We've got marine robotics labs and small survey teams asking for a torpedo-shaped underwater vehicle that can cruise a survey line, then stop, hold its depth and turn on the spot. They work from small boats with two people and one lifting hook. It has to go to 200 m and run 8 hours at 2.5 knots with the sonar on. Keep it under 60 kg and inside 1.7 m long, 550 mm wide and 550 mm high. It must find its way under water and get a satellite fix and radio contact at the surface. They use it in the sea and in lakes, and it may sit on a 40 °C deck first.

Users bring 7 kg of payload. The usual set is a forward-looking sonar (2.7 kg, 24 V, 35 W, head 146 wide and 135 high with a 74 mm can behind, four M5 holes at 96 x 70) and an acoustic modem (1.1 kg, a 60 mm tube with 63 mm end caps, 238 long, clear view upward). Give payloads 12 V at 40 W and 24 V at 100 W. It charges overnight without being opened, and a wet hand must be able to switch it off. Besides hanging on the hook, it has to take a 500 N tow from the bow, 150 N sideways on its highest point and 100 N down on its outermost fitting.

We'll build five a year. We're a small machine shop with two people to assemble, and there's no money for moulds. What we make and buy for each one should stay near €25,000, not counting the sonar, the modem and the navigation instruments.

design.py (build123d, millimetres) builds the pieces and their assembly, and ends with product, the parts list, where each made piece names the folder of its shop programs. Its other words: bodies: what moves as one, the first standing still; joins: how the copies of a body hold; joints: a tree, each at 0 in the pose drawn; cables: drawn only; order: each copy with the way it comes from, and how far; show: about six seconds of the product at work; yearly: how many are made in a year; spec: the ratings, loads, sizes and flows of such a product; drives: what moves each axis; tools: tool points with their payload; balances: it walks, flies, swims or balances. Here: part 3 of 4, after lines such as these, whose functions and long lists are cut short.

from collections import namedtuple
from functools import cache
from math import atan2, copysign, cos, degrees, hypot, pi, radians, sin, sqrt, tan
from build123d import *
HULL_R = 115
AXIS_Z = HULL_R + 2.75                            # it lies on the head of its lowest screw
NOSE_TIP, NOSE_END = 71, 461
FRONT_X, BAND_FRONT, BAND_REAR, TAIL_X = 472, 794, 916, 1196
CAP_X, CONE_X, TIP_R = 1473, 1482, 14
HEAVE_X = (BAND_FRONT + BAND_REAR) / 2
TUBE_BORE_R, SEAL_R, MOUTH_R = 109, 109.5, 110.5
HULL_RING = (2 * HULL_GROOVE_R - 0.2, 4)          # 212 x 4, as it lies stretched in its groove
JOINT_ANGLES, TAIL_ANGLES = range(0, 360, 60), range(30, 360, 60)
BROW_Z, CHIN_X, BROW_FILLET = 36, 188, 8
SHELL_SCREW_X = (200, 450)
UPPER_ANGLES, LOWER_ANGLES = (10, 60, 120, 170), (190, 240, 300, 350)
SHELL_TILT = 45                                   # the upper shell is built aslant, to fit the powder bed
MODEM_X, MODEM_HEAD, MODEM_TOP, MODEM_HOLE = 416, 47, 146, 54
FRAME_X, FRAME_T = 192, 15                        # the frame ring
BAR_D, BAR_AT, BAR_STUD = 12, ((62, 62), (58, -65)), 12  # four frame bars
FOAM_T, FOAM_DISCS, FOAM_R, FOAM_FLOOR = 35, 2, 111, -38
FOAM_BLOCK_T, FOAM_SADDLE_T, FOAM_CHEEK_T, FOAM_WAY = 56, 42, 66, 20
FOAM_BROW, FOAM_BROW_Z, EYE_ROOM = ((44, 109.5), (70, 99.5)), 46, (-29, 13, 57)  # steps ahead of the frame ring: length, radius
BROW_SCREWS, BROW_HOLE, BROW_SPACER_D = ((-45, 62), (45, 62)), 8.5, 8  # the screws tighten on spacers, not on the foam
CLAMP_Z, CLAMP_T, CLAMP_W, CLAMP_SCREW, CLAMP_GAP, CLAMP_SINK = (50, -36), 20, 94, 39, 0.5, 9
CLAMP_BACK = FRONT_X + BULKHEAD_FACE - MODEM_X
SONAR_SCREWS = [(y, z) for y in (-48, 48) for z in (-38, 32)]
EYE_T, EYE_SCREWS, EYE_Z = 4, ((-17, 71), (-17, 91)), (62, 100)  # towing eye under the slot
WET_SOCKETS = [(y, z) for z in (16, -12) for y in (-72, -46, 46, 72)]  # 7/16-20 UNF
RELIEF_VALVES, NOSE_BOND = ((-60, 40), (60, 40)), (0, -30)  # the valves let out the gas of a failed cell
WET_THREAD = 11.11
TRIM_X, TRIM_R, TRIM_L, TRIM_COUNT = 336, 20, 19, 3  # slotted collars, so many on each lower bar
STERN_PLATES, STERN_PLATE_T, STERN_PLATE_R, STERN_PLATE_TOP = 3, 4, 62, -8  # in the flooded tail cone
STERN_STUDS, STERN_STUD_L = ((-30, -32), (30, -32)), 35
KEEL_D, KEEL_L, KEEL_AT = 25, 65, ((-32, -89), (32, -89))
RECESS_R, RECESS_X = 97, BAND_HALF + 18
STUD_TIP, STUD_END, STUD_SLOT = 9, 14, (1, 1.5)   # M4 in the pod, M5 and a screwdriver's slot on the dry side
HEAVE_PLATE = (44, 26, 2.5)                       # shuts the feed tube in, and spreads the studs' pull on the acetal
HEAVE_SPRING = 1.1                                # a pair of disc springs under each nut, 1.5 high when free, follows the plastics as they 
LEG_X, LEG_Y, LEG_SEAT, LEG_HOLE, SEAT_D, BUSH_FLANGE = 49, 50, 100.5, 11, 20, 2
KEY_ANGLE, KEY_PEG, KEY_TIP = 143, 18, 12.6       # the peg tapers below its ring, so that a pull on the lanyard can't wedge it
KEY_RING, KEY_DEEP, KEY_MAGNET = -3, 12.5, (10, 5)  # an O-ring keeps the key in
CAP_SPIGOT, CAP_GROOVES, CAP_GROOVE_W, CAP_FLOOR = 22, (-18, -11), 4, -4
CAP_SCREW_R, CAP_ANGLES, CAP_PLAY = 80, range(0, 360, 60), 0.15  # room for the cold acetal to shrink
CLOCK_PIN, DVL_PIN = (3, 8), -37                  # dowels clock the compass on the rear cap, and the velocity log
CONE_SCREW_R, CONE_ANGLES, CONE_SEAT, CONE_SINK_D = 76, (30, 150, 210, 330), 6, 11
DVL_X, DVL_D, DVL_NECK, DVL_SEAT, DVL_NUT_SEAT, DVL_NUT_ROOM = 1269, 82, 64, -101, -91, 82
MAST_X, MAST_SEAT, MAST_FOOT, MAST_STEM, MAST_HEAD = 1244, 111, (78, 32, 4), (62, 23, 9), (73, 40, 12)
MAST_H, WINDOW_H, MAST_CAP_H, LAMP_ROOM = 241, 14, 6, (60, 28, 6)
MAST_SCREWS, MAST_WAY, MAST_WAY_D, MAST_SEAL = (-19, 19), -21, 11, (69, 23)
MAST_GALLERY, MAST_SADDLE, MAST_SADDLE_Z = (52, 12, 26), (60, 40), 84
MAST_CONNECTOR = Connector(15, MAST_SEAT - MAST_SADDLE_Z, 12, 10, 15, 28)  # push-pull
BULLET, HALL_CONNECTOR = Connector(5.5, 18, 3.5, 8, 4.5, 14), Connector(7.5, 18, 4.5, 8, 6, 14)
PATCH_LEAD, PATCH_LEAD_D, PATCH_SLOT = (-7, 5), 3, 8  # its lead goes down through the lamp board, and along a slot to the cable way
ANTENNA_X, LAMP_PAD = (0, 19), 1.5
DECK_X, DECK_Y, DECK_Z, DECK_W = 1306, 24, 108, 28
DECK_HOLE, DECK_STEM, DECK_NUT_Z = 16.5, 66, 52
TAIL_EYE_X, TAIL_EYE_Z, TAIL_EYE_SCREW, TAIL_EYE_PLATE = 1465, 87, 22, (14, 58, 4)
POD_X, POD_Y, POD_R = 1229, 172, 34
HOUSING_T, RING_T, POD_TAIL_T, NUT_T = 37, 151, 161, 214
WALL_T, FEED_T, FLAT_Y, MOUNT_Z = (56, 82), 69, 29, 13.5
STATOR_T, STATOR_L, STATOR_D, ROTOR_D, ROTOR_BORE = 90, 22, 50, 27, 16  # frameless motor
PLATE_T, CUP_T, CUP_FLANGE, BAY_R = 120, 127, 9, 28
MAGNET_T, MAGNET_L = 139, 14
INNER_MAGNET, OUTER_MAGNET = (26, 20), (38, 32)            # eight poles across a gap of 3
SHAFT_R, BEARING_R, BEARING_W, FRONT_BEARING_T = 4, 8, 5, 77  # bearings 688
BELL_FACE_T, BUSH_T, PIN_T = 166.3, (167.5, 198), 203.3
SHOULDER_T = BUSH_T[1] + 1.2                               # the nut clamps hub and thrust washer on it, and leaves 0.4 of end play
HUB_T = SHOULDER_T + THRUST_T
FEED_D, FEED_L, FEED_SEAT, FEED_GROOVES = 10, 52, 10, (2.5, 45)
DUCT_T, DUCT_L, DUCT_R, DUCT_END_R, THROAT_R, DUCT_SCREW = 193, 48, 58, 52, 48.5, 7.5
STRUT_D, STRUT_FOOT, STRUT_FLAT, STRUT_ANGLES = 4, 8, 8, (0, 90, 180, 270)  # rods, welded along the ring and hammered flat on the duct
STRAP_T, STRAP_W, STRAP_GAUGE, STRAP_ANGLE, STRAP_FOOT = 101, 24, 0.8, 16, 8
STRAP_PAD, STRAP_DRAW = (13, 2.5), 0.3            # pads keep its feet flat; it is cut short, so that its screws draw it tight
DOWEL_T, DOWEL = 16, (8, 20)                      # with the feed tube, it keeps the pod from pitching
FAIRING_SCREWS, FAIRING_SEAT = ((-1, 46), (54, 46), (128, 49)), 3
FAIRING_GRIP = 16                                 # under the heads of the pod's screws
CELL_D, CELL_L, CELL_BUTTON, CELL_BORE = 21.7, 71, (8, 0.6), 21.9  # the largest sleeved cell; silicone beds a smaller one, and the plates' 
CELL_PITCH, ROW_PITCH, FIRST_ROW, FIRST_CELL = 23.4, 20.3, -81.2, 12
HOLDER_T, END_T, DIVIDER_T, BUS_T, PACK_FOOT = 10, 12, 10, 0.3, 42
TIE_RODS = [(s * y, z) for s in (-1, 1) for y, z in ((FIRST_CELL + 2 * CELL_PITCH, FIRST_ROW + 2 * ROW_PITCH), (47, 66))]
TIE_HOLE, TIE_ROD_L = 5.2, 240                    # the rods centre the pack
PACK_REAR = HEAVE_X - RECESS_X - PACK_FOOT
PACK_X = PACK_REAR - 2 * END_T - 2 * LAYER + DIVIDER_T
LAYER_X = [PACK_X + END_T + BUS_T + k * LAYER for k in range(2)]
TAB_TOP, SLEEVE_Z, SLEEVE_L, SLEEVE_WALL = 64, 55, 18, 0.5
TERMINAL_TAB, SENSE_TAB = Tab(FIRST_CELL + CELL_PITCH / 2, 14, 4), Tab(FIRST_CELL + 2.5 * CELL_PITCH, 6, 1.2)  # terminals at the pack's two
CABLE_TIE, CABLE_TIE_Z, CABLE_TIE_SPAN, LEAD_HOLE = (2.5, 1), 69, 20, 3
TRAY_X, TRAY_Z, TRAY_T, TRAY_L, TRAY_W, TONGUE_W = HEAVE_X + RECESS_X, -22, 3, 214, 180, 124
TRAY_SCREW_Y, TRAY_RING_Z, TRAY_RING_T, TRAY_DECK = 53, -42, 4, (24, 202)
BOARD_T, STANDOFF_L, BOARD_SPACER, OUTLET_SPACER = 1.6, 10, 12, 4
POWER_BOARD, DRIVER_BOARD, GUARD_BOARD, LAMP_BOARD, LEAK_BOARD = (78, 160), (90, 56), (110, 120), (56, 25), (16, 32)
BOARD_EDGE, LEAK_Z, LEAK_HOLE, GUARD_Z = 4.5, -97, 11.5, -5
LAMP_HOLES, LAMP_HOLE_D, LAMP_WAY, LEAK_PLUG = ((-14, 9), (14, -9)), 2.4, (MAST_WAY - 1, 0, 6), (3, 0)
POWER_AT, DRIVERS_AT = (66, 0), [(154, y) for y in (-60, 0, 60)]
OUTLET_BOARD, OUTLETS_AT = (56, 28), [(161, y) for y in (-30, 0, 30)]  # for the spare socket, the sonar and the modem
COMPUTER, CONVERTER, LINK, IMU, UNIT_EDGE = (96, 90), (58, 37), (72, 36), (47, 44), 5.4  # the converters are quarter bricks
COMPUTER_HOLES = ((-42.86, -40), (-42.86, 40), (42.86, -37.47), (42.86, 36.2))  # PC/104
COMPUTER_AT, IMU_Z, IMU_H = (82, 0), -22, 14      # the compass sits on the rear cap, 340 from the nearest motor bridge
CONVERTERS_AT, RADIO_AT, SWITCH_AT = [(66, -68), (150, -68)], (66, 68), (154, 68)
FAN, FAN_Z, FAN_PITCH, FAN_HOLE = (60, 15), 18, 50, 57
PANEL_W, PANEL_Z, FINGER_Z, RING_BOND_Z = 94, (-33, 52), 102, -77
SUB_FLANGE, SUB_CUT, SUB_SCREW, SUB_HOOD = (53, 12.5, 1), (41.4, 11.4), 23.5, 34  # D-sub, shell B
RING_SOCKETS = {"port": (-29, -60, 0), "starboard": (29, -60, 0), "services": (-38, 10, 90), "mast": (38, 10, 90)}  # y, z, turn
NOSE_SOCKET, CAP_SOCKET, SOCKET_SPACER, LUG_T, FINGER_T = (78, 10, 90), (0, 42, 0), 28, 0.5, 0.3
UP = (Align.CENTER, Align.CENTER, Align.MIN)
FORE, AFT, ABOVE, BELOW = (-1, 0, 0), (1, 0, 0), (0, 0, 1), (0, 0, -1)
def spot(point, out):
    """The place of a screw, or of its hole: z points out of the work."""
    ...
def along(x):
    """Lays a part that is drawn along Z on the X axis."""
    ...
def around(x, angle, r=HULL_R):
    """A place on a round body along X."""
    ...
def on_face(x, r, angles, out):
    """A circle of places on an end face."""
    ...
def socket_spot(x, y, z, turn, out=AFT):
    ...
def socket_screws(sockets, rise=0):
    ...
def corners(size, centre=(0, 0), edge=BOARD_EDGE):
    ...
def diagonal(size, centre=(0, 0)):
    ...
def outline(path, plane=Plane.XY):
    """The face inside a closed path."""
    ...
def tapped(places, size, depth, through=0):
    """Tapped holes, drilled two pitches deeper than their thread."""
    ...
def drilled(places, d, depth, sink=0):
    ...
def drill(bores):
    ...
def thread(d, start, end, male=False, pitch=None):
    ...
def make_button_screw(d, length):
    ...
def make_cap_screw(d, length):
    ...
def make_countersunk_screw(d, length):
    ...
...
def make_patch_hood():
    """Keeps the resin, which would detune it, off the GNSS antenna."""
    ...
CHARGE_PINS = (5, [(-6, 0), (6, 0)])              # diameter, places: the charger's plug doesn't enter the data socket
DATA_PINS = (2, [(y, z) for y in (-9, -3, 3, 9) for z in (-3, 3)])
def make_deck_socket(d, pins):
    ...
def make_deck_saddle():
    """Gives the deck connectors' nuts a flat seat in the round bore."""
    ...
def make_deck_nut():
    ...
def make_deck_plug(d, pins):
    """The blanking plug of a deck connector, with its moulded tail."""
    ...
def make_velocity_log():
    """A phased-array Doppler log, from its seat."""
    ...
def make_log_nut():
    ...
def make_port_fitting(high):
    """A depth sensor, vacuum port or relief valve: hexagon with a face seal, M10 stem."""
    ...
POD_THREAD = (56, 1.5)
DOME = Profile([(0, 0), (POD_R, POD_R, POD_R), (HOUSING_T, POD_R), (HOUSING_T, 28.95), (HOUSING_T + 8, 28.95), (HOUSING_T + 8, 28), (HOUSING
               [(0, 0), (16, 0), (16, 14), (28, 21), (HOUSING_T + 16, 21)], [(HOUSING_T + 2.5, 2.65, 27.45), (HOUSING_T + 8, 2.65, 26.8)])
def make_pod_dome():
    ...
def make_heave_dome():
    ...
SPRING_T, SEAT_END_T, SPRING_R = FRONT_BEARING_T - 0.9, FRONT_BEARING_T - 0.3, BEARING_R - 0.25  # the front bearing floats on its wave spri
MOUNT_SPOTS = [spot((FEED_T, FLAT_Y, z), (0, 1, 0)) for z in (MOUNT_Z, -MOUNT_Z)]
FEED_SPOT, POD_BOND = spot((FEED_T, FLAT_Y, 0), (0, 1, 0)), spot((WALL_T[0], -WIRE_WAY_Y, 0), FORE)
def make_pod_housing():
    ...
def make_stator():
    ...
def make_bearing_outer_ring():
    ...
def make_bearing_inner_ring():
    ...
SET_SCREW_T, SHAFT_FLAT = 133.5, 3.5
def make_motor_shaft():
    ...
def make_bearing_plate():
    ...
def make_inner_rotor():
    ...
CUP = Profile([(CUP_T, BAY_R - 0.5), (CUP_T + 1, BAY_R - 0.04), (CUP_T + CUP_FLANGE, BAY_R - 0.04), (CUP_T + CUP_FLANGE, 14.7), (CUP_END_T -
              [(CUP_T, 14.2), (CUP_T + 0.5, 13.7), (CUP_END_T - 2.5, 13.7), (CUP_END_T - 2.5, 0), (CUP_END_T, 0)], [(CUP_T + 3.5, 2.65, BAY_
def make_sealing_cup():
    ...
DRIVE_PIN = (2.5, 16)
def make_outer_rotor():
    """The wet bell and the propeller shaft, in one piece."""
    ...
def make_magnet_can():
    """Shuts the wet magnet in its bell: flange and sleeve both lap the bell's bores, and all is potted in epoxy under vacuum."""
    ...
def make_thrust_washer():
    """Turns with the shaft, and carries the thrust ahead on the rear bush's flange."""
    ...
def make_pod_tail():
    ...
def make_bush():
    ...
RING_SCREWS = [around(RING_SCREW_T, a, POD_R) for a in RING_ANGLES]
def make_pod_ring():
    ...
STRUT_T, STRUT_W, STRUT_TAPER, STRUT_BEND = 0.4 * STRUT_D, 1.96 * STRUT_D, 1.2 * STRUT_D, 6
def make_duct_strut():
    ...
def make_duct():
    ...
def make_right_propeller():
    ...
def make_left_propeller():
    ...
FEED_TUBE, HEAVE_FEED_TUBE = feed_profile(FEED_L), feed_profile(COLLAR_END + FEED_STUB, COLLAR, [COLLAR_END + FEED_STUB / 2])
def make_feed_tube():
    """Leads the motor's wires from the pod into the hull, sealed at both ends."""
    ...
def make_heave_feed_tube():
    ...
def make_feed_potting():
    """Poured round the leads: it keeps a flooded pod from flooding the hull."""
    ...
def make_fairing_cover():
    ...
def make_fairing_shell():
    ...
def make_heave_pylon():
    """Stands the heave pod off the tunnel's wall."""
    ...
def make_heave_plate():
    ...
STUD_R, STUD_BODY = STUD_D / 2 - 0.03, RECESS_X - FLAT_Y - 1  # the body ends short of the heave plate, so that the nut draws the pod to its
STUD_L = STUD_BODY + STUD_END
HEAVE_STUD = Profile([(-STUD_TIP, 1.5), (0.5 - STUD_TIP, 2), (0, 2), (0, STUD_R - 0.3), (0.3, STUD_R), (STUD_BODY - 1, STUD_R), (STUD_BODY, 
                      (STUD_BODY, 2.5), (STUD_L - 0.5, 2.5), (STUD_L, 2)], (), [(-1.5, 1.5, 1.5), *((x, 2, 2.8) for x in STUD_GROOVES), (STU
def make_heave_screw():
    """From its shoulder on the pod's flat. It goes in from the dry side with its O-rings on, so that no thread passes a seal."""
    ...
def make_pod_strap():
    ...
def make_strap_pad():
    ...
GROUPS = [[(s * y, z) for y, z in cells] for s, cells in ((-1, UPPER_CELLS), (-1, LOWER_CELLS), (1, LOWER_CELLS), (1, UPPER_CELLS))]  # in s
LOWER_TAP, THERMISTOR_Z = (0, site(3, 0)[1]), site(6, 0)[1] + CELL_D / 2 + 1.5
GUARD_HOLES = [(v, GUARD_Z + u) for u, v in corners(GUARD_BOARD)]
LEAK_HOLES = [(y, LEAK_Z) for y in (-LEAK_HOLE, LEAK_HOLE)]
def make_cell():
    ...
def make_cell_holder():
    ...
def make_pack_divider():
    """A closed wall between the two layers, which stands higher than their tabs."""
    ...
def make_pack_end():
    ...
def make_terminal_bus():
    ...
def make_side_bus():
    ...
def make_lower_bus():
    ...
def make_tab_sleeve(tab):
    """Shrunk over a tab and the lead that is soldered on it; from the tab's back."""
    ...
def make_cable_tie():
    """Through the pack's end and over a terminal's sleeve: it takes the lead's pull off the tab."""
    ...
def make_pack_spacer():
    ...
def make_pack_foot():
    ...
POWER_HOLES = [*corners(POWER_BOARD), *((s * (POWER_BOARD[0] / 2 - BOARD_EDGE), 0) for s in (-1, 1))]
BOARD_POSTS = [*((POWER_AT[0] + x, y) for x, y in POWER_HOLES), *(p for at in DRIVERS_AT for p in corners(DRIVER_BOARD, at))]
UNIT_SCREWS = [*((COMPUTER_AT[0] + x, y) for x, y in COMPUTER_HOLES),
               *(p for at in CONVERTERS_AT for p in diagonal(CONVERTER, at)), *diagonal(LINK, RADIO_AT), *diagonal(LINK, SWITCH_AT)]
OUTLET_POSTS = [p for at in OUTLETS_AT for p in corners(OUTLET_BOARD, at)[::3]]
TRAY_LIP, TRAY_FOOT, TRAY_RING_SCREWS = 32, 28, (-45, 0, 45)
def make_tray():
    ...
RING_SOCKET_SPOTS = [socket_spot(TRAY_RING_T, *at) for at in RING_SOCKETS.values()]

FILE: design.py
FAN_SCREWS = [spot((0, y, z), FORE) for y, z in corners((FAN_PITCH, FAN_PITCH), (0, FAN_Z), 0)]
RING_BOND, FINGER_AT = spot((0, 0, RING_BOND_Z), FORE), spot((0, 0, FINGER_Z), FORE)
TRAY_RING_HOLES = [*tapped([*(spot((TRAY_RING_T, y, z), AFT) for y, z in LEAK_HOLES), *socket_screws(RING_SOCKET_SPOTS), *FAN_SCREWS, RING_BOND, FINGER_AT], 3, TRAY_RING_T + 1.1),
                   *drilled([spot((TRAY_RING_T, y, TRAY_RING_Z), AFT) for y in TRAY_RING_SCREWS], 3.4, TRAY_RING_T + 1)]


def make_tray_ring():
    """Carries the tray's free end, the fan, and the tail's sockets, 44 inside the tube's mouth."""
    with BuildPart() as ring:
        with BuildSketch(Plane.YZ):
            Circle(TUBE_BORE_R - 0.3)
            with BuildSketch(mode=Mode.PRIVATE) as windows:
                Circle(96)
                for width, top in zip((2 * HULL_R, PANEL_W), PANEL_Z):
                    with Locations((0, top)):
                        Rectangle(width, 2 * HULL_R, align=(Align.CENTER, Align.MAX), mode=Mode.SUBTRACT)
                fillet(windows.vertices(), 4)
            add(windows.sketch, mode=Mode.SUBTRACT)
            with Locations((0, FAN_Z)):
                Circle(FAN_HOLE / 2, mode=Mode.SUBTRACT)
            for y, z, turn in RING_SOCKETS.values():
                with Locations((y, z)):
                    RectangleRounded(*SUB_CUT, 1, rotation=turn, mode=Mode.SUBTRACT)
            with Locations(*KEEL_AT):
                Circle(3.3, mode=Mode.SUBTRACT)
        extrude(amount=TRAY_RING_T)
        drill(TRAY_RING_HOLES)
    return ring.part


def make_fan():
    """Blows over the computer's fins; the air comes back along the cold tube."""
    with BuildPart() as fan:
        with BuildSketch():
            RectangleRounded(FAN[0], FAN[0], 4)
            Circle(FAN_HOLE / 2, mode=Mode.SUBTRACT)
            with GridLocations(FAN_PITCH, FAN_PITCH, 2, 2):
                Circle(1.7, mode=Mode.SUBTRACT)
        extrude(amount=FAN[1])
        Cylinder(13, FAN[1] - 1, align=UP)
        for turn in (0, 90):
            Box(FAN[0], 3, 2, rotation=(0, 0, turn), align=UP)
    return fan.part


def make_loom_socket():
    with BuildPart() as socket:
        with BuildSketch():
            RectangleRounded(*SUB_FLANGE)
            with GridLocations(2 * SUB_SCREW, 0, 2, 1):
                Circle(1.6, mode=Mode.SUBTRACT)
        extrude(amount=SUB_FLANGE[2])
        Box(38, 8, 7, align=UP)
        with BuildSketch():
            RectangleRounded(SUB_CUT[0] - 0.8, SUB_CUT[1] - 0.8, 1)
        extrude(amount=-10)
    return socket.part


def make_loom_plug():
    """From its socket's seat: the shell, and the hood with its latches."""
    with BuildPart() as plug:
        half = SUB_FLANGE[0] / 2
        extrude(outline([(-half, 7), (half, 7), (half, 18), (11, SUB_HOOD), (-11, SUB_HOOD), (-half, 18)], Plane.XZ), 7.5, both=True)
        with Locations((0, 0, SUB_FLANGE[2])):
            Box(39.5, 9.5, 6, align=UP)
            Box(38, 8, 6, align=UP, mode=Mode.SUBTRACT)
    return plug.part


def make_bond_lug():
    with BuildPart() as lug:
        with BuildSketch():
            Circle(3)
            Rectangle(10, 3, align=(Align.MIN, Align.CENTER))
            Circle(1.6, mode=Mode.SUBTRACT)
        extrude(amount=LUG_T)
    return lug.part


def make_bond_finger():
    crest = TUBE_BORE_R + 0.3 - FINGER_Z
    with BuildPart() as finger:
        with BuildSketch(Plane.YZ):
            with BuildLine():
                FilletPolyline((-4, FINGER_T / 2), (4, FINGER_T / 2), (crest, 18), (crest - 3, 23), radius=1)
            trace(line_width=FINGER_T)
        extrude(amount=3, both=True)
        Cylinder(1.6, 2, mode=Mode.SUBTRACT)
    return finger.part


def bare_board(size, holes, d=3.2, corner=2):
    with BuildPart() as board:
        with BuildSketch():
            RectangleRounded(*size, corner)
            with Locations(*holes):
                Circle(d / 2, mode=Mode.SUBTRACT)
        extrude(amount=BOARD_T)
    return board.part


def make_power_board():
    return bare_board(POWER_BOARD, POWER_HOLES)


def make_driver_board():
    return bare_board(DRIVER_BOARD, corners(DRIVER_BOARD))


def make_protection_board():
    return bare_board(GUARD_BOARD, corners(GUARD_BOARD))


def make_outlet_board():
    return bare_board(OUTLET_BOARD, corners(OUTLET_BOARD)[::3])


def make_leak_probe():
    return bare_board(LEAK_BOARD, [(0, -LEAK_HOLE), (0, LEAK_HOLE)])


def make_lamp_board():
    with BuildPart() as board:
        add(bare_board(LAMP_BOARD, LAMP_HOLES, LAMP_HOLE_D, 5))
        with Locations(LAMP_WAY[:2]):
            Cylinder(LAMP_WAY[2] / 2, 2 * BOARD_T + 1, mode=Mode.SUBTRACT)
        with Locations(PATCH_LEAD):
            Cylinder(PATCH_LEAD_D / 2, 2 * BOARD_T + 1, mode=Mode.SUBTRACT)
    return board.part


def unit_base(size, holes):
    with BuildSketch() as base:
        RectangleRounded(*size, 2)
        with Locations(*holes):
            Circle(1.7, mode=Mode.SUBTRACT)
    extrude(base.sketch, 3)


def make_computer():
    """A PC/104 stack with its solid-state drive, heat sink and two Ethernet sockets."""
    with BuildPart() as computer:
        unit_base(COMPUTER, COMPUTER_HOLES)
        Box(COMPUTER[0] - 20, COMPUTER[1] - 6, 38, align=UP)
        with Locations((0, 0, 38)), GridLocations(0, 7, 1, 11):
            Box(60, 2, 12, align=UP)
        with Locations(*((COMPUTER[0] / 2 - 10, y, 20) for y in (-12, 12))):
            Box(12, 16, 13, align=UP)
    return computer.part


def make_unit(size, high):
    """A cased module on a base plate."""
    with BuildPart() as unit:
        unit_base(size, diagonal(size))
        with BuildSketch():
            RectangleRounded(size[0] - 18, size[1] - 1, 2)
        extrude(amount=high)
        chamfer(unit.edges().group_by(Axis.Z)[-1], 1)
    return unit.part


# ================================================================ where each copy stands
def station(x, y=0, z=0):
    return Pos(x, y, AXIS_Z + z)


HULL = station(0)
BULKHEAD_AT, BLOCK_AT, TAIL_AT, CAP_AT, FRAME_AT = (station(x) for x in (FRONT_X, HEAVE_X, TAIL_X, CAP_X, FRAME_X))
MAST_AT, TRAY_AT, DVL_AT = station(MAST_X, 0, MAST_SEAT), station(TRAY_X, 0, TRAY_Z), station(DVL_X, 0, DVL_SEAT)
LAMP_AT = MAST_AT * Pos(0, 0, MAST_H + LAMP_PAD)
KEY_AT = BLOCK_AT * around(0, KEY_ANGLE) * Rot(0, 0, 180)
PODS = [station(POD_X, -POD_Y), station(POD_X, POD_Y) * Rot(180, 0, 0), station(HEAVE_X, 0, HULL_R) * Plane((0, 0, 0), x_dir=BELOW, z_dir=(0, -1, 0)).location]
STERN = PODS[:2]
THRUSTERS = ("port", "starboard", "heave")
BOARD_Z = -STANDOFF_L
RING_AT, FOAM_X = station(TRAY_X + TRAY_L), FRAME_X + FRAME_T
SADDLE_X = FOAM_X + FOAM_DISCS * FOAM_T + FOAM_BLOCK_T
FEEDS = [pod * Pos(FEED_T, FLAT_Y - FEED_SEAT, 0) * Rot(0, 0, 90) for pod in PODS]
LOOM_JOINTS = [*(RING_AT * place for place in RING_SOCKET_SPOTS), HULL * socket_spot(PACK_X - SOCKET_SPACER, *NOSE_SOCKET, FORE),
               CAP_AT * socket_spot(CAP_FLOOR - SOCKET_SPACER, *CAP_SOCKET, FORE)]
LAYERS = [station(LAYER_X[0]), station(LAYER_X[1] + CELL_L) * Rot(0, 0, 180)]  # two like layers back to back: minus is at the pack's front end, plus at its rear
STUDS = [BLOCK_AT * Pos(FLAT_Y, y, HEAVE_FEED_Z) for y in (-MOUNT_Z, MOUNT_Z)]
MAST_JOINT = HULL * spot((MAST_X, 0, MAST_SADDLE_Z), BELOW)


def each(frames, *places):
    return [frame * place for frame in frames for place in places]


def facing_fore(x, z):
    return HULL * Plane((x, 0, z), x_dir=ABOVE, z_dir=FORE).location


def seals(grooves):
    return [along(x + width / 2) for x, width, _ in grooves]


AT = {
    "Middle block": [BLOCK_AT], "Front tube": [BULKHEAD_AT], "Rear tube": [station(BAND_REAR)], "Front bulkhead": [BULKHEAD_AT],
    "Tail section": [TAIL_AT], "Rear cap": [CAP_AT], "Tail cone": [station(CONE_X)],
    "Hull O-ring": [*each([BULKHEAD_AT], *seals(BULKHEAD.grooves)), *each([BLOCK_AT], *seals(BLOCK.grooves)), *each([TAIL_AT], *seals(TAIL.grooves))],
    "Cap O-ring": each([CAP_AT], *seals(REAR_CAP.grooves)),
    "Bulkhead screw": each([HULL], *joint_screws(FRONT_X, 1)),
    "Hull screw": each([HULL], *joint_screws(BAND_FRONT, -1), *joint_screws(BAND_REAR, 1), *joint_screws(TAIL_X, -1, TAIL_ANGLES)),
    "Cap screw": each([CAP_AT], *CAP_SCREWS), "Cone screw": each([CAP_AT * Pos(CONE_SEAT, 0, 0)], *CONE_SCREWS),
    "Depth sensor": [CAP_AT * DEPTH_SENSOR_AT], "Vacuum port": [CAP_AT * VACUUM_PORT_AT],
    "Stern weight": [station(CONE_X + k * STERN_PLATE_T) for k in range(STERN_PLATES)], "Weight stud": each([CAP_AT * Pos(STERN_STUD_L - 7, 0, 0)], *STERN_STUD_SPOTS),
    "Weight washer": each([CAP_AT * Pos(STERN_PLATES * STERN_PLATE_T, 0, 0)], *STERN_STUD_SPOTS),
    "Inertial unit": [CAP_AT * IMU_AT], "Compass screw": each([CAP_AT * Pos(-3, 0, 0)], *IMU_SCREWS),
    "Clock pin": [CAP_AT * on_face(-CLOCK_PIN[1] / 2, CAP_SCREW_R, [90], AFT)[0], DVL_AT * Pos(DVL_PIN, 0, -CLOCK_PIN[1] / 2)],
    "Relief valve": each([BULKHEAD_AT], *bulkhead_spots(RELIEF_VALVES)),
    "Bond lug": [*each(PODS, POD_BOND * Rot(0, 0, 90)), BULKHEAD_AT * spot((0, *NOSE_BOND), AFT), CAP_AT * CAP_BOND, RING_AT * RING_BOND, RING_AT * FINGER_AT * Pos(0, 0, FINGER_T)],
    "Anode": [BULKHEAD_AT * bulkhead_spots([NOSE_ANODE])[0], CAP_AT * TAIL_ANODE_AT],
    # nose
    "Upper shell": [station(NOSE_TIP) * Rot(0, -SHELL_TILT, 0)], "Lower shell": [station(CHIN_X)],
    **{name: [HULL * around(x, a) for a in UPPER_ANGLES + LOWER_ANGLES] for name, x in zip(("Nose screw", "Shell screw"), SHELL_SCREW_X)},
    "Frame ring": [FRAME_AT], "Frame bar": [station(FRAME_X + FRAME_T, y, z) for y, z in BARS],
    "Frame screw": [FRAME_AT * spot((0, y, z), FORE) for y, z in BARS],
    "Foam disc": [station(FOAM_X + k * FOAM_T) for k in range(FOAM_DISCS)], "Foam block": [station(SADDLE_X - FOAM_BLOCK_T)], "Foam saddle": [station(SADDLE_X)],
    "Foam cheek": [station(SADDLE_X + FOAM_SADDLE_T), station(SADDLE_X + FOAM_SADDLE_T + FOAM_CHEEK_T) * Rot(0, 0, 180)], "Foam brow": [FRAME_AT],
    "Brow spacer": [FRAME_AT * spot((0, y, z), FORE) for y, z in BROW_SCREWS],
    "Brow washer": [FRAME_AT * spot((-FOAM_BROW[-1][0], y, z), FORE) for y, z in BROW_SCREWS],
    "Trim weight": [station(TRIM_X + k * TRIM_L, y, z) * Rot(TRIM_SCREW_ANGLE - 270, 0, 0) for k in range(TRIM_COUNT) for y, z in BARS[2:]],
    "Sonar": [station(SONAR_X)], "Sonar bracket": [FRAME_AT], "Sonar screw": [FRAME_AT * spot((FRAME_T, y, z), AFT) for y, z in SONAR_SCREWS],
    "Towing eye": [FRAME_AT], "Towing screw": [FRAME_AT * spot((-EYE_T, y, z), FORE) for y, z in EYE_SCREWS],
    "Modem": [station(MODEM_X)], "Modem clamp": [station(MODEM_X, 0, z) * Rot(0, 0, turn) for turn in (0, 180) for z in CLAMP_Z],
    "Clamp screw": [HULL * spot((MODEM_X - CLAMP_BACK + CLAMP_SINK, y, z), FORE) for y, z in CLAMP_SCREWS],

    "Wet socket": each([BULKHEAD_AT], *bulkhead_spots(WET_SOCKETS)),
    # middle block
    "Bail stirrup": [BLOCK_AT, BLOCK_AT * Rot(0, 0, 180)], "Bail arch": [BLOCK_AT],
    "Bail bush": [BLOCK_AT * Pos(x, y, s * LEG_SEAT) * Rot(0, -90 * s, 0) for s in (1, -1) for x, y in LEGS],
    "Bail nut": [BLOCK_AT * spot((x, y, -LEG_SEAT - BUSH_FLANGE), BELOW) for x, y in LEGS],
    "Key": [KEY_AT], "Key O-ring": [KEY_AT * Pos(0, 0, KEY_RING)], "Key magnet": [KEY_AT * Pos(0, 0, 0.2 - KEY_DEEP)], "Reed switch": [BLOCK_AT * REED_SPOT],
    "Heave pylon": PODS[2:], "Heave feed tube": FEEDS[2:],
    "Heave screw": STUDS, "Screw O-ring": each(STUDS, *seals(HEAVE_STUD.grooves[1:-1])), "Heave plate": [BLOCK_AT * HEAVE_FEED_SPOT],
    "Heave spring": each([BLOCK_AT * Pos(HEAVE_PLATE[2], 0, 0)], *HEAVE_SCREWS), "Heave nut": each([BLOCK_AT * Pos(HEAVE_PLATE[2] + HEAVE_SPRING, 0, 0)], *HEAVE_SCREWS),
    # tail
    "Mast": [MAST_AT], "Mast window": [MAST_AT * Pos(0, 0, MAST_H)], "Mast cap": [MAST_AT * Pos(0, 0, MAST_H + WINDOW_H)], "Mast seal": [MAST_AT * Pos(0, 0, -0.55)],
    "Mast foot": [MAST_AT], "Mast potting": [MAST_AT], "Mast saddle": [station(MAST_X)], "Mast socket": [MAST_JOINT], "Mast plug": [MAST_JOINT],
    **{f"{kind} {half}": each([station(MAST_X)], *spots) for kind, spots in (("Bullet", BULLET_SPOTS), ("Hall", HALL_SPOTS)) for half in ("socket", "plug")},
    "Mast washer": [HULL * spot((MAST_X + x, 0, MAST_SADDLE_Z), BELOW) for x in MAST_SCREWS],
    **{name: [MAST_AT * Pos(x, 0, ANTENNA_TOP - length)] for name, x, length in zip(("Wireless antenna", "Radio antenna"), ANTENNA_X, ANTENNA_L)},
    "Lamp board": [LAMP_AT], "Lamp screw": [LAMP_AT * Pos(x, y, BOARD_T) for x, y in LAMP_HOLES],
    "GNSS patch": [LAMP_AT * Pos(0, 0, BOARD_T)], "Patch hood": [LAMP_AT * Pos(0, 0, BOARD_T)],
    "Deck socket": [station(DECK_X, -DECK_Y, DECK_Z)], "Deck plug": [station(DECK_X + 19, -DECK_Y, DECK_Z + 0.5)],
    "Data socket": [station(DECK_X, DECK_Y, DECK_Z)], "Data plug": [station(DECK_X + 19, DECK_Y, DECK_Z + 0.5)],
    "Deck saddle": [station(DECK_X)], "Deck nut": [HULL * spot((DECK_X, y, DECK_NUT_Z), BELOW) for y in (-DECK_Y, DECK_Y)],
    "Tail eye plate": [station(TAIL_EYE_X, 0, TAIL_EYE_Z)], "Tail eye": [station(TAIL_EYE_X + 3, 0, TAIL_EYE_Z + TAIL_EYE_PLATE[2] + 13) * Rot(90, 0, 0)],
    "Tail eye screw": [station(TAIL_EYE_X, y, TAIL_EYE_Z + TAIL_EYE_PLATE[2]) for y in (-TAIL_EYE_SCREW, TAIL_EYE_SCREW)],
    "Velocity log": [DVL_AT], "Velocity log face": [station(DVL_X, 0, -HULL_R)], "Log O-ring": [DVL_AT * Pos(0, 0, 4.65)], "Log nut": [station(DVL_X, 0, DVL_NUT_SEAT) * Rot(0, -90, 0)],
    # thrusters
    **{name: PODS for name in ("Pod housing", "Motor shaft", "Bearing plate", "Inner rotor", "Sealing cup", "Outer rotor", "Magnet can", "Pod tail", "Pod ring")},
    "Pod dome": STERN, "Heave dome": PODS[2:],
    "Dome O-ring": each(PODS, *seals(DOME.grooves[:1])), "Cup O-ring": each(PODS, *seals(CUP.grooves)),
    "Motor stator": each(PODS, Pos(STATOR_T, 0, 0)), "Motor rotor": each(PODS, along(STATOR_T)),
    "Bearing outer ring": each(PODS, along(FRONT_BEARING_T), along(PLATE_T)), "Bearing inner ring": each(PODS, along(FRONT_BEARING_T), along(PLATE_T)),
    "Wave spring": each(PODS, along(SPRING_T)), "Rotor set screw": each(PODS, around(SET_SCREW_T, 90, SHAFT_FLAT + 8)),
    "Inner magnet": each(PODS, along(MAGNET_T)), "Outer magnet": each(PODS, along(MAGNET_T)),
    "Shaft bush": each(PODS, spot((BUSH_T[0], 0, 0), FORE), along(BUSH_T[1])), "Ring screw": each(PODS, *RING_SCREWS),
    "Drive pin": each(PODS, Pos(PIN_T, 0, -DRIVE_PIN[1] / 2)), "Propeller nut": each(PODS, along(NUT_T)),
    "Left propeller": each(PODS[:1], Pos(HUB_T, 0, 0)), "Right propeller": each(PODS[1:], Pos(HUB_T, 0, 0)),
    "Feed tube": FEEDS[:2], "Feed potting": FEEDS, "Feed O-ring": each(FEEDS, *seals(FEED_TUBE.grooves)), "Thrust washer": each(PODS, along(SHOULDER_T)),
    "Duct": each(STERN, Pos(DUCT_T, 0, 0)), "Duct strut": each(STERN, *(Rot(a, 0, 0) for a in STRUT_ANGLES)),
    "Duct screw": each(STERN, *(around(DUCT_T + DUCT_SCREW, a, DUCT_R + STRUT_T) for a in STRUT_ANGLES)),
    "Fairing cover": STERN, "Fairing shell": STERN, "Fairing screw": each(STERN, *(Pos(x, y, FAIRING_SEAT) for x, y in FAIRING_SCREWS)),
    "Mount screw": each(STERN, *(p * Pos(0, 0, FAIRING_GRIP) for p in MOUNT_SPOTS)), "Pod strap": each(STERN, Pos(STRAP_T, 0, 0)),
    "Strap pad": [HULL * around(POD_X + STRAP_T, a, HULL_R + STRAP_GAUGE) for a in STRAP_ANGLES],
    "Pod dowel": [HULL * around(POD_X + DOWEL_T, a, HULL_R - DOWEL[1] / 2) for a in (0, 180)],
    # battery
    "Cell": each(LAYERS, *(spot((CELL_L, y, z), FORE) if g % 2 else spot((0, y, z), AFT) for g, cells in enumerate(GROUPS) for y, z in cells)),
    "Cell holder": each(LAYERS, Pos(0, 0, 0), Pos(CELL_L - HOLDER_T, 0, 0)),
    "Terminal bus": each(LAYERS, *(Pos(-BUS_T / 2, 0, 0) * Rot(0, 0, turn) for turn in (180, 0))),
    "Side bus": each(LAYERS, *(Pos(CELL_L + BUS_T / 2, 0, 0) * Rot(0, 0, turn) for turn in (180, 0))),
    "Lower bus": each(LAYERS, Pos(-BUS_T / 2, 0, 0)),
    "Terminal sleeve": each(LAYERS, *(Pos(-BUS_T, s * TERMINAL_TAB.y, SLEEVE_Z) for s in (-1, 1))),
    "Tap sleeve": each(LAYERS, *(Pos(CELL_L + BUS_T, s * SENSE_TAB.y, SLEEVE_Z) * Rot(0, 0, 180) for s in (-1, 1))),
    "Cable tie": each(LAYERS, *(Pos(-BUS_T, s * TERMINAL_TAB.y, CABLE_TIE_Z) for s in (-1, 1))),
    "Pack end": [station(PACK_X), station(PACK_REAR) * Rot(0, 0, 180)], "Pack divider": [station(LAYER_X[1] - BUS_T - DIVIDER_T)],
    "Pack spacer": each(LAYERS, *(spot((HOLDER_T, y, z), AFT) for y, z in TIE_RODS)), "Pack foot": [HULL * spot((PACK_REAR, y, z), AFT) for y, z in TIE_RODS],
    "Pack shim": [HULL * spot((x + u, y, z), AFT) for x in LAYER_X for u in (-BUS_T, CELL_L) for y, z in TIE_RODS[1::2]],  # where no bus plate lies
    "Tie rod": [HULL * spot((HEAVE_X - RECESS_X + 12 - TIE_ROD_L, y, z), FORE) for y, z in TIE_RODS],
    "Tie washer": [HULL * spot((PACK_X, y, z), FORE) for y, z in TIE_RODS], "Tie nut": [HULL * spot((PACK_X - 1, y, z), FORE) for y, z in TIE_RODS],
    "Pack thermistor": [HULL * spot((LAYER_X[0] + 30, FIRST_CELL, THERMISTOR_Z), AFT)],
    "Protection board": [facing_fore(PACK_X - BOARD_SPACER, GUARD_Z)], "Board spacer": [HULL * spot((PACK_X, y, z), FORE) for y, z in GUARD_HOLES],
    "Protection screw": [HULL * spot((PACK_X - BOARD_SPACER - BOARD_T, y, z), FORE) for y, z in GUARD_HOLES],
    "Leak probe": [facing_fore(x, LEAK_Z) for x in (PACK_X, TRAY_X + TRAY_L)],
    "Probe screw": [HULL * spot((PACK_X - BOARD_T, y, z), FORE) for y, z in LEAK_HOLES],
    "Rear probe screw": [HULL * spot((TRAY_X + TRAY_L - BOARD_T, y, z), FORE) for y, z in LEAK_HOLES],
    # electronics
    "Tray": [TRAY_AT], "Tray screw": each([BLOCK_AT * Pos(TRAY_T, 0, 0)], *TRAY_SCREWS), "Tray ring": [RING_AT],
    "Tray ring screw": [HULL * spot((TRAY_X + TRAY_L + TRAY_RING_T, y, TRAY_RING_Z), AFT) for y in TRAY_RING_SCREWS],
    "Keel weight": [station(TRAY_X + TRAY_L, y, z) for y, z in KEEL_AT], "Keel screw": [HULL * spot((TRAY_X + TRAY_L + TRAY_RING_T, y, z), AFT) for y, z in KEEL_AT],
    "Standoff": [TRAY_AT * spot((x, y, 0), BELOW) for x, y in BOARD_POSTS],
    "Power board": [TRAY_AT * spot((*POWER_AT, BOARD_Z), BELOW)], "Driver board": [TRAY_AT * spot((x, y, BOARD_Z), BELOW) for x, y in DRIVERS_AT],
    "Board screw": [TRAY_AT * spot((x, y, BOARD_Z - BOARD_T), BELOW) for x, y in BOARD_POSTS],
    "Outlet board": [TRAY_AT * Pos(x, y, OUTLET_SPACER) for x, y in OUTLETS_AT], "Outlet spacer": [TRAY_AT * Pos(x, y) for x, y in OUTLET_POSTS],
    "Outlet screw": [TRAY_AT * Pos(x, y, OUTLET_SPACER + BOARD_T) for x, y in OUTLET_POSTS],
    "Computer": [TRAY_AT * Pos(*COMPUTER_AT)], "Radio unit": [TRAY_AT * Pos(*RADIO_AT)], "Ethernet switch": [TRAY_AT * Pos(*SWITCH_AT)],
    "Converter 12 V": [TRAY_AT * Pos(*CONVERTERS_AT[0])], "Converter 24 V": [TRAY_AT * Pos(*CONVERTERS_AT[1])],
    "Unit screw": [TRAY_AT * Pos(x, y, 3) for x, y in UNIT_SCREWS],
    "Fan": [RING_AT * spot((0, 0, FAN_Z), FORE)], "Fan screw": each([RING_AT * Pos(-FAN[1], 0, 0)], *FAN_SCREWS), "Bond finger": [RING_AT * FINGER_AT * Rot(0, 0, 180)],
    "Loom socket": LOOM_JOINTS, "Loom plug": LOOM_JOINTS, "Socket screw": socket_screws(LOOM_JOINTS[:-2], SUB_FLANGE[2]),
    "Socket spacer": socket_screws(LOOM_JOINTS[-2:], -SOCKET_SPACER), "Spacer screw": socket_screws(LOOM_JOINTS[-2:], SUB_FLANGE[2]),
}
AT["Mast screw"] = each(AT["Mast washer"], Pos(0, 0, 1.6))
AT["Strap screw"] = each(AT["Strap pad"], Pos(0, 0, STRAP_PAD[1]))
AT["Anode screw"] = each(AT["Anode"], Pos(0, 0, 9))
AT["Trim screw"] = each(AT["Trim weight"], around(TRIM_L / 2, TRIM_SCREW_ANGLE, BAR_D / 2 + 12))
AT["Brow screw"] = each(AT["Brow washer"], Pos(0, 0, 1.2))
AT["Weight nut"] = each(AT["Weight washer"], Pos(0, 0, 1))
AT["Bond screw"] = each(AT["Bond lug"], Pos(0, 0, LUG_T))
AT["Payload plug"] = each(AT["Wet socket"][1:3], Pos(0, 0, 9))
AT["Blanking plug"] = each(AT["Wet socket"][:1] + AT["Wet socket"][3:], Pos(0, 0, 9))


def placed(name, piece):
    return [place * piece for place in AT[name]]


if __name__ == "__main__":
    assembly = Compound(children=[
        *placed("Middle block", make_middle_block()),  # Middle block
        *placed("Front tube", make_front_tube()),  # Front tube
        *placed("Rear tube", make_rear_tube()),  # Rear tube
        *placed("Front bulkhead", make_front_bulkhead()),  # Front bulkhead
        *placed("Tail section", make_tail_section()),  # Tail section
        *placed("Rear cap", make_rear_cap()),  # Rear cap
        *placed("Tail cone", make_tail_cone()),  # Tail cone
        *placed("Hull O-ring", make_o_ring(*HULL_RING)),  # Hull O-ring
        *placed("Cap O-ring", make_o_ring(139, 3)),  # Cap O-ring
        *placed("Bulkhead screw", make_button_screw(5, 12)),  # Bulkhead screw
        *placed("Hull screw", make_button_screw(5, 16)),  # Hull screw
        *placed("Cap screw", make_countersunk_screw(4, 20)),  # Cap screw
        *placed("Cone screw", make_button_screw(5, 14)),  # Cone screw
        *placed("Depth sensor", make_port_fitting(14)),  # Depth sensor
        *placed("Vacuum port", make_port_fitting(22)),  # Vacuum port
        *placed("Stern weight", make_stern_weight()),  # Stern weight
        *placed("Weight stud", make_threaded_rod(5, STERN_STUD_L)),  # Weight stud
        *placed("Weight washer", make_sleeve(10, 5.3, 1)),  # Weight washer
        *placed("Weight nut", make_lock_nut()),  # Weight nut
        *placed("Relief valve", make_port_fitting(14)),  # Relief valve
        *placed("Clock pin", make_pin(*CLOCK_PIN)),  # Clock pin
        *placed("Bond lug", make_bond_lug()),  # Bond lug
        *placed("Bond screw", make_cap_screw(3, 6)),  # Bond screw
        *placed("Bond finger", make_bond_finger()),  # Bond finger
        *placed("Anode", make_anode()),  # Anode
        *placed("Anode screw", make_cap_screw(5, 16)),  # Anode screw
        *placed("Upper shell", make_upper_shell()),  # Upper shell
        *placed("Lower shell", make_lower_shell()),  # Lower shell
        *placed("Nose screw", make_button_screw(5, 14)),  # Nose screw
        *placed("Shell screw", make_button_screw(5, 10)),  # Shell screw
        *placed("Frame ring", make_frame_ring()),  # Frame ring
        *placed("Frame bar", make_frame_bar()),  # Frame bar
        *placed("Frame screw", make_countersunk_screw(6, 30)),  # Frame screw
        *placed("Foam disc", make_foam_disc()),  # Foam disc
        *placed("Foam block", make_foam_block()),  # Foam block
        *placed("Foam saddle", make_foam_saddle()),  # Foam saddle
        *placed("Foam cheek", make_foam_cheek()),  # Foam cheek
        *placed("Foam brow", make_foam_brow()),  # Foam brow
        *placed("Brow spacer", make_sleeve(BROW_SPACER_D, 5.3, FOAM_BROW[-1][0])),  # Brow spacer
        *placed("Brow washer", make_sleeve(15, 5.3, 1.2)),  # Brow washer
        *placed("Brow screw", make_cap_screw(5, 80)),  # Brow screw
        *placed("Trim weight", make_trim_weight()),  # Trim weight
        *placed("Trim screw", make_set_screw(6, 12)),  # Trim screw
        *placed("Sonar", make_sonar()),  # Sonar
        *placed("Sonar bracket", make_sonar_bracket()),  # Sonar bracket
        *placed("Sonar screw", make_countersunk_screw(5, 25)),  # Sonar screw
        *placed("Towing eye", make_towing_eye()),  # Towing eye
        *placed("Towing screw", make_cap_screw(5, 16)),  # Towing screw
        *placed("Modem", make_modem()),  # Modem
        *placed("Modem clamp", make_modem_clamp()),  # Modem clamp
        *placed("Clamp screw", make_cap_screw(5, 80)),  # Clamp screw
        *placed("Wet socket", make_wet_socket()),  # Wet socket
        *placed("Payload plug", make_wet_plug(46)),  # Payload plug
        *placed("Blanking plug", make_wet_plug(38)),  # Blanking plug
        *placed("Bail stirrup", make_bail_stirrup()),  # Bail stirrup
        *placed("Bail arch", make_bail_arch()),  # Bail arch
        *placed("Bail bush", make_bail_bush()),  # Bail bush
        *placed("Bail nut", make_dome_nut(8)),  # Bail nut
        *placed("Key", make_key()),  # Key
        *placed("Key O-ring", make_o_ring(15, 2)),  # Key O-ring
        *placed("Key magnet", make_pin(*KEY_MAGNET)),  # Key magnet
        *placed("Reed switch", make_reed_switch()),  # Reed switch
        *placed("Heave pylon", make_heave_pylon()),  # Heave pylon
        *placed("Heave feed tube", make_heave_feed_tube()),  # Heave feed tube
        *placed("Screw O-ring", make_o_ring(5.5, 1.5)),  # Screw O-ring
        *placed("Heave plate", make_heave_plate()),  # Heave plate
        *placed("Heave screw", make_heave_screw()),  # Heave screw
        *placed("Heave spring", make_sleeve(10, 5.2, HEAVE_SPRING)),  # Heave spring
        *placed("Heave nut", make_lock_nut()),  # Heave nut
        *placed("Mast", make_mast()),  # Mast
        *placed("Mast window", make_mast_window()),  # Mast window
        *placed("Mast cap", make_mast_cap()),  # Mast cap
        *placed("Mast seal", make_mast_seal()),  # Mast seal
        *placed("Mast foot", make_mast_foot()),  # Mast foot
        *placed("Mast potting", make_mast_potting()),  # Mast potting
        *placed("Mast saddle", make_mast_saddle()),  # Mast saddle
        *placed("Mast socket", make_mast_socket()),  # Mast socket
        *placed("Mast plug", make_round_plug(MAST_CONNECTOR)),  # Mast plug
        *placed("Bullet socket", make_round_socket(BULLET)),  # Bullet socket
        *placed("Bullet plug", make_round_plug(BULLET)),  # Bullet plug
        *placed("Hall socket", make_round_socket(HALL_CONNECTOR)),  # Hall socket
        *placed("Hall plug", make_round_plug(HALL_CONNECTOR)),  # Hall plug
        *placed("Mast washer", make_sleeve(18, 6.4, 1.6)),  # Mast washer
        *placed("Mast screw", make_cap_screw(6, 40)),  # Mast screw
        *placed("Wireless antenna", make_pin(ANTENNA_D, ANTENNA_L[0])),  # Wireless antenna
        *placed("Radio antenna", make_pin(ANTENNA_D, ANTENNA_L[1])),  # Radio antenna
        *placed("Lamp board", make_lamp_board()),  # Lamp board
        *placed("Lamp screw", make_tapping_screw(2.2, 6.5)),  # Lamp screw
        *placed("GNSS patch", make_gnss_patch()),  # GNSS patch
        *placed("Patch hood", make_patch_hood()),  # Patch hood
        *placed("Deck socket", make_deck_socket(*CHARGE_PINS)),  # Deck socket
        *placed("Data socket", make_deck_socket(*DATA_PINS)),  # Data socket
        *placed("Deck saddle", make_deck_saddle()),  # Deck saddle
        *placed("Deck nut", make_deck_nut()),  # Deck nut
        *placed("Deck plug", make_deck_plug(*CHARGE_PINS)),  # Deck plug
        *placed("Data plug", make_deck_plug(*DATA_PINS)),  # Data plug
        *placed("Tail eye plate", make_tail_eye_plate()),  # Tail eye plate
        *placed("Tail eye", make_o_ring(16, 5)),  # Tail eye
        *placed("Tail eye screw", make_button_screw(5, 14)),  # Tail eye screw
        *placed("Velocity log", make_velocity_log()),  # Velocity log
        *placed("Velocity log face", make_pin(DVL_D - 3, 3)),  # Velocity log face
        *placed("Log O-ring", make_o_ring(60, 2.5)),  # Log O-ring
        *placed("Log nut", make_log_nut()),  # Log nut
        *placed("Pod housing", make_pod_housing()),  # Pod housing
        *placed("Pod dome", make_pod_dome()),  # Pod dome
        *placed("Heave dome", make_heave_dome()),  # Heave dome
        *placed("Dome O-ring", make_o_ring(54.8, 2)),  # Dome O-ring
        *placed("Motor stator", make_stator()),  # Motor stator
        *placed("Motor rotor", make_sleeve(ROTOR_D, ROTOR_BORE, STATOR_L)),  # Motor rotor
        *placed("Motor shaft", make_motor_shaft()),  # Motor shaft
        *placed("Bearing outer ring", make_bearing_outer_ring()),  # Bearing outer ring
        *placed("Bearing inner ring", make_bearing_inner_ring()),  # Bearing inner ring
        *placed("Wave spring", make_sleeve(15.3, 12, FRONT_BEARING_T - SPRING_T)),  # Wave spring
        *placed("Bearing plate", make_bearing_plate()),  # Bearing plate
        *placed("Inner rotor", make_inner_rotor()),  # Inner rotor
        *placed("Rotor set screw", make_set_screw(4, 8)),  # Rotor set screw
        *placed("Inner magnet", make_sleeve(*INNER_MAGNET, MAGNET_L)),  # Inner magnet
        *placed("Sealing cup", make_sealing_cup()),  # Sealing cup
        *placed("Cup O-ring", make_o_ring(52.8, 2)),  # Cup O-ring
        *placed("Outer magnet", make_sleeve(*OUTER_MAGNET, MAGNET_L)),  # Outer magnet
        *placed("Magnet can", make_magnet_can()),  # Magnet can
        *placed("Outer rotor", make_outer_rotor()),  # Outer rotor
        *placed("Pod tail", make_pod_tail()),  # Pod tail
        *placed("Shaft bush", make_bush()),  # Shaft bush
        *placed("Pod ring", make_pod_ring()),  # Pod ring
        *placed("Ring screw", make_button_screw(3, 12)),  # Ring screw
        *placed("Thrust washer", make_thrust_washer()),  # Thrust washer
        *placed("Drive pin", make_pin(2.5, 16)),  # Drive pin
        *placed("Left propeller", make_left_propeller()),  # Left propeller
        *placed("Right propeller", make_right_propeller()),  # Right propeller
        *placed("Propeller nut", make_dome_nut(8)),  # Propeller nut
        *placed("Feed tube", make_feed_tube()),  # Feed tube
        *placed("Feed O-ring", make_o_ring(7.5, 1.5)),  # Feed O-ring
        *placed("Feed potting", make_feed_potting()),  # Feed potting
        *placed("Duct", make_duct()),  # Duct
        *placed("Duct strut", make_duct_strut()),  # Duct strut
        *placed("Duct screw", make_button_screw(3, 8)),  # Duct screw
        *placed("Fairing cover", make_fairing_cover()),  # Fairing cover
        *placed("Fairing shell", make_fairing_shell()),  # Fairing shell
        *placed("Fairing screw", make_tapping_screw(2.9, 9.5)),  # Fairing screw
        *placed("Mount screw", make_cap_screw(4, 25)),  # Mount screw
        *placed("Pod strap", make_pod_strap()),  # Pod strap
        *placed("Strap pad", make_strap_pad()),  # Strap pad
        *placed("Strap screw", make_button_screw(5, 20)),  # Strap screw
        *placed("Pod dowel", make_pin(*DOWEL)),  # Pod dowel
        *placed("Cell", make_cell()),  # Cell
        *placed("Cell holder", make_cell_holder()),  # Cell holder
        *placed("Terminal bus", make_terminal_bus()),  # Terminal bus
        *placed("Side bus", make_side_bus()),  # Side bus
        *placed("Lower bus", make_lower_bus()),  # Lower bus
        *placed("Terminal sleeve", make_tab_sleeve(TERMINAL_TAB)),  # Terminal sleeve
        *placed("Tap sleeve", make_tab_sleeve(SENSE_TAB)),  # Tap sleeve
        *placed("Cable tie", make_cable_tie()),  # Cable tie
        *placed("Pack end", make_pack_end()),  # Pack end
        *placed("Pack divider", make_pack_divider()),  # Pack divider
        *placed("Pack spacer", make_pack_spacer()),  # Pack spacer
        *placed("Pack foot", make_pack_foot()),  # Pack foot
        *placed("Pack shim", make_sleeve(12, 6, BUS_T)),  # Pack shim
        *placed("Tie rod", make_threaded_rod(5, TIE_ROD_L)),  # Tie rod
        *placed("Tie washer", make_sleeve(10, 5.3, 1)),  # Tie washer
        *placed("Tie nut", make_lock_nut()),  # Tie nut
        *placed("Pack thermistor", make_pin(3, 10)),  # Pack thermistor
        *placed("Protection board", make_protection_board()),  # Protection board
        *placed("Board spacer", make_sleeve(6, 3.2, BOARD_SPACER)),  # Board spacer
        *placed("Protection screw", make_cap_screw(3, 20)),  # Protection screw
        *placed("Leak probe", make_leak_probe()),  # Leak probe
        *placed("Probe screw", make_cap_screw(3, 8)),  # Probe screw
        *placed("Rear probe screw", make_cap_screw(3, 6)),  # Rear probe screw
        *placed("Keel weight", make_keel_weight()),  # Keel weight
        *placed("Keel screw", make_button_screw(6, 16)),  # Keel screw
        *placed("Tray", make_tray()),  # Tray
        *placed("Tray screw", make_cap_screw(5, 16)),  # Tray screw
        *placed("Tray ring", make_tray_ring()),  # Tray ring
        *placed("Tray ring screw", make_button_screw(3, 8)),  # Tray ring screw
        *placed("Standoff", make_sleeve(4.2, 3, STANDOFF_L)),  # Standoff
        *placed("Power board", make_power_board()),  # Power board
        *placed("Driver board", make_driver_board()),  # Driver board
        *placed("Board screw", make_cap_screw(3, 6)),  # Board screw
        *placed("Outlet board", make_outlet_board()),  # Outlet board
        *placed("Outlet spacer", make_sleeve(6, 3.2, OUTLET_SPACER)),  # Outlet spacer
        *placed("Outlet screw", make_cap_screw(3, 10)),  # Outlet screw
        *placed("Computer", make_computer()),  # Computer
        *placed("Inertial unit", make_unit(IMU, IMU_H)),  # Inertial unit
        *placed("Radio unit", make_unit(LINK, 16)),  # Radio unit
        *placed("Ethernet switch", make_unit(LINK, 16)),  # Ethernet switch
        *placed("Converter 12 V", make_unit(CONVERTER, 13)),  # Converter 12 V
        *placed("Converter 24 V", make_unit(CONVERTER, 13)),  # Converter 24 V
        *placed("Unit screw", make_cap_screw(3, 6)),  # Unit screw
        *placed("Compass screw", make_cap_screw(3, 8)),  # Compass screw
        *placed("Fan", make_fan()),  # Fan
        *placed("Fan screw", make_cap_screw(3, 20)),  # Fan screw
        *placed("Loom socket", make_loom_socket()),  # Loom socket
        *placed("Loom plug", make_loom_plug()),  # Loom plug
        *placed("Socket screw", make_button_screw(3, 6)),  # Socket screw
        *placed("Socket spacer", make_sleeve(6, 3.2, SOCKET_SPACER)),  # Socket spacer
        *placed("Spacer screw", make_cap_screw(3, 35)),  # Spacer screw
    ])


# ================================================================ the product
ACETAL, ALUMINIUM, STAINLESS, BRASS, FLAME_RETARDANT = "acetal (POM)", "aluminium 6061-T6", "stainless steel 316", "brass C360", "PC V0"
BLACK = "#232325 paint"


def made(material, finish, **more):
    return {"material": material, "finish": finish, **more}


def unit(name, grams, finish, **more):
    return {"bought": name, "grams": grams, "finish": finish, **more}


def a4(name):
    return {"bought": name, "material": STAINLESS, "finish": "stainless steel"}


def dome_nut(d, grams):
    return unit(f"self-locking dome nut DIN 986 M{d}, A4", grams, "stainless steel", material=STAINLESS, threads=[thread(d, (0, 0, 0), (0, 0, DOME_NUTS[d][3] - 2.5))])


def deck_socket(contacts):
    return unit(f"low-profile wet-mate bulkhead socket with face seal and long M16 stem, {contacts}", 110, "black plastic", threads=[thread(16, (0, 0, -40), (0, 0, -DECK_STEM), male=True)])


def o_ring(size):
    return {"bought": f"ORING {size}", "material": "rubber NBR"}


DOME_THREAD = thread(POD_THREAD[0], (HOUSING_T + 10.65, 0, 0), (HOUSING_T + 16, 0, 0), male=True, pitch=POD_THREAD[1])
COUPLING = "matched ring magnets for a coaxial coupling, NdFeB, 8 poles, 26 x 20 and 38 x 32 x 14, epoxy coated"
PIECES = {
    "Middle block": made(ACETAL, "white plastic", threads=[thread(5, (-RECESS_X, y, z), (13.5 - RECESS_X, y, z)) for y, z in TIE_RODS]),
    "Front tube": made(ALUMINIUM, "white paint"),
    "Rear tube": made(ALUMINIUM, "white paint"),
    "Front bulkhead": made(ALUMINIUM, BLACK),
    "Tail section": made(ACETAL, "white plastic"),
    "Rear cap": made(ALUMINIUM, BLACK),
    "Tail cone": made(ACETAL, "white plastic"),
    "Hull O-ring": o_ring("212x4"),
    "Cap O-ring": o_ring("139x3"),
    "Bulkhead screw": a4("ISO7380 M5x12"),
    "Hull screw": a4("ISO7380 M5x16"),
    "Cap screw": a4("ISO10642 M4x20"),
    "Cone screw": a4("ISO7380 M5x14"),

    "Depth sensor": unit("pressure sensor 30 bar M10 with isolating plug and face seal", 25, "stainless steel", threads=[thread(10, (0, 0, 0), (0, 0, -16), male=True)]),
    "Vacuum port": unit("vacuum port M10 with check valve, sealed cap and face seal", 30, "stainless steel", threads=[thread(10, (0, 0, 0), (0, 0, -16), male=True)]),
    "Stern weight": made(STAINLESS, BLACK),
    "Weight stud": a4("ROD M5x35"),  # set with threadlocker
    "Weight washer": a4("ISO7089 M5"),
    "Weight nut": a4("ISO7040 M5"),
    "Relief valve": unit("pressure relief valve M10 with face seal, opens outward at 0.5 bar", 14, BLACK, threads=[thread(10, (0, 0, 0), (0, 0, -16), male=True)]),
    "Clock pin": a4("ISO2338 3x8"),
    "Bond lug": unit("crimp ring terminal M3, toothed, tinned", 0.2, "tin", material="copper"),
    "Bond screw": a4("ISO4762 M3x6"),
    "Bond finger": unit("screw-on earthing contact finger, tinned", 0.5, "tin", material="phosphor bronze", flexible=True),
    "Anode": unit("zinc anode 30 x 9", 41, "zinc", material="zinc"),
    "Anode screw": a4("ISO4762 M5x16"),
    "Upper shell": made("PA12", "#f5c20a paint"),
    "Lower shell": made("PA12", "#f5c20a paint"),
    "Nose screw": a4("ISO7380 M5x14"),
    "Shell screw": a4("ISO7380 M5x10"),
    "Frame ring": made(ACETAL, "black plastic"),
    "Frame bar": made(ALUMINIUM, "aluminium", threads=[thread(8, (BAR_L + 2.65, 0, 0), (BAR_L + BAR_STUD, 0, 0), male=True)]),
    "Frame screw": a4("ISO10642 M6x30"),
    "Foam disc": made("foam", "#d9d2b0 plastic"),  # all five are rigid PVC foam of 200 kg/m3, not a soft foam
    "Foam block": made("foam", "#d9d2b0 plastic"),
    "Foam saddle": made("foam", "#d9d2b0 plastic"),
    "Foam cheek": made("foam", "#d9d2b0 plastic"),
    "Foam brow": made("foam", "#d9d2b0 plastic"),
    "Brow spacer": unit("nylon spacer 8 x 5.3 x 70", 2.3, "white plastic", material="PA6"),
    "Brow washer": unit("large washer ISO 7093 M5, A4", 1.5, "stainless steel", material=STAINLESS),
    "Brow screw": a4("ISO4762 M5x80"),
    "Trim weight": made(STAINLESS, "stainless steel"),
    "Trim screw": a4("ISO4026 M6x12"),
    "Sonar": unit("forward-looking multibeam sonar 24 V 35 W", 2700, "black plastic", threads=[thread(5, (0, y, z), (-11, y, z)) for y, z in SONAR_SCREWS]),
    "Sonar bracket": made(STAINLESS, "stainless steel"),
    "Sonar screw": a4("ISO10642 M5x25"),
    "Towing eye": made(STAINLESS, "stainless steel"),
    "Towing screw": a4("ISO4762 M5x16"),
    "Modem": unit("acoustic modem 18-34 kHz 24 V with pinger", 1100, "black plastic"),
    "Modem clamp": made(ACETAL, "black plastic"),
    "Clamp screw": a4("ISO4762 M5x80"),
    "Wet socket": unit("wet-mate bulkhead connector 8 pins 7/16-20 with face seal", 42, "black plastic", threads=[thread(WET_THREAD, (0, 0, 0), (0, 0, -19), male=True)]),
    "Payload plug": unit("wet-mate cable plug 8 pins with locking sleeve", 20, "black plastic"),
    "Blanking plug": unit("wet-mate dummy plug with locking sleeve", 14, "red plastic"),
    "Bail stirrup": made(STAINLESS, "stainless steel"),
    "Bail arch": made(STAINLESS, "stainless steel"),
    "Bail bush": made(STAINLESS, "stainless steel"),
    "Bail nut": dome_nut(8, 8),
    "Key": made("PA12", "red plastic"),
    "Key O-ring": o_ring("15x2"),
    "Key magnet": {"bought": "MAGNET 10x5"},
    "Reed switch": unit("reed switch in a stem with an M10 neck, 100 V 0.5 A", 8, "black plastic", threads=[thread(10, (0, 0, 0), (0, 0, -10), male=True)]),
    "Heave pylon": made("PA12", "white plastic"),
    "Heave feed tube": made(STAINLESS, "stainless steel"),
    "Screw O-ring": o_ring("5.5x1.5"),
    "Heave plate": made(STAINLESS, "stainless steel"),
    "Heave screw": made(STAINLESS, "stainless steel", threads=[  # set in the pod with threadlocker
        thread(4, (-STUD_TIP, 0, 0), (-1.5, 0, 0), male=True), thread(5, (STUD_BODY + 2, 0, 0), (STUD_L, 0, 0), male=True)]),
    "Heave spring": unit("two disc springs DIN 2093 A 10 in series, stainless, free height 1.5", 0.5, "stainless steel"),
    "Heave nut": a4("ISO7040 M5"),
    "Mast": made("PA12", "black paint"),
    "Mast window": made("acrylic", "clear"),
    "Mast cap": made("ABS", "black plastic"),
    "Mast seal": unit("O-ring 50 x 2 NBR", 0.6, "black rubber", material="rubber NBR"),
    "Mast foot": made(ALUMINIUM, "black anodised aluminium"),
    "Mast potting": unit("clear polyurethane potting resin", 58, "clear", material="TPU"),
    "Mast saddle": made("PA12", "white plastic"),
    "Mast socket": unit("push-pull cable socket, 15 across, keyed, with 3 coaxial and 4 signal contacts", 18, "nickel"),
    "Mast plug": unit("push-pull cable plug, 15 across, keyed, with 3 coaxial and 4 signal contacts", 20, "nickel"),
    "Bullet socket": unit("sleeved bullet socket 3.5, 20 A", 1, "black plastic"),
    "Bullet plug": unit("sleeved bullet plug 3.5, 20 A", 1, "black plastic"),
    "Hall socket": unit("miniature round cable socket, keyed, 6 contacts", 2, "nickel"),
    "Hall plug": unit("miniature round cable plug, 6 across, keyed, 6 contacts", 1.5, "nickel"),
    "Mast washer": unit("large washer ISO 7093 M6, A4", 2.8, "stainless steel", material=STAINLESS),
    "Mast screw": a4("ISO4762 M6x40"),
    "Wireless antenna": unit("sleeve dipole antenna 2.4 GHz", 9, "black plastic"),
    "Radio antenna": unit("sleeve dipole antenna 869 MHz", 14, "black plastic"),
    "Lamp board": made("FR4", "green plastic"),
    "Lamp screw": a4("TAPPING 2.2x6.5"),
    "GNSS patch": unit("active GNSS patch antenna 18 x 18 x 6 with its ground plane, shielded 3.3 V amplifier and coaxial lead, tuned for its cover", 9, "#cdbb9a plastic"),
    "Patch hood": made("foam", "#d9d2b0 plastic"),  # rigid PVC foam, as in the nose
    "Deck socket": deck_socket("2 contacts 15 A"),
    "Data socket": deck_socket("8 contacts for Ethernet"),
    "Deck saddle": made("PA12", "white plastic"),
    "Deck nut": a4("ISO4035 M16x1.5"),
    "Deck plug": unit("low-profile wet-mate dummy plug with tail, 2 contacts", 40, "black plastic"),
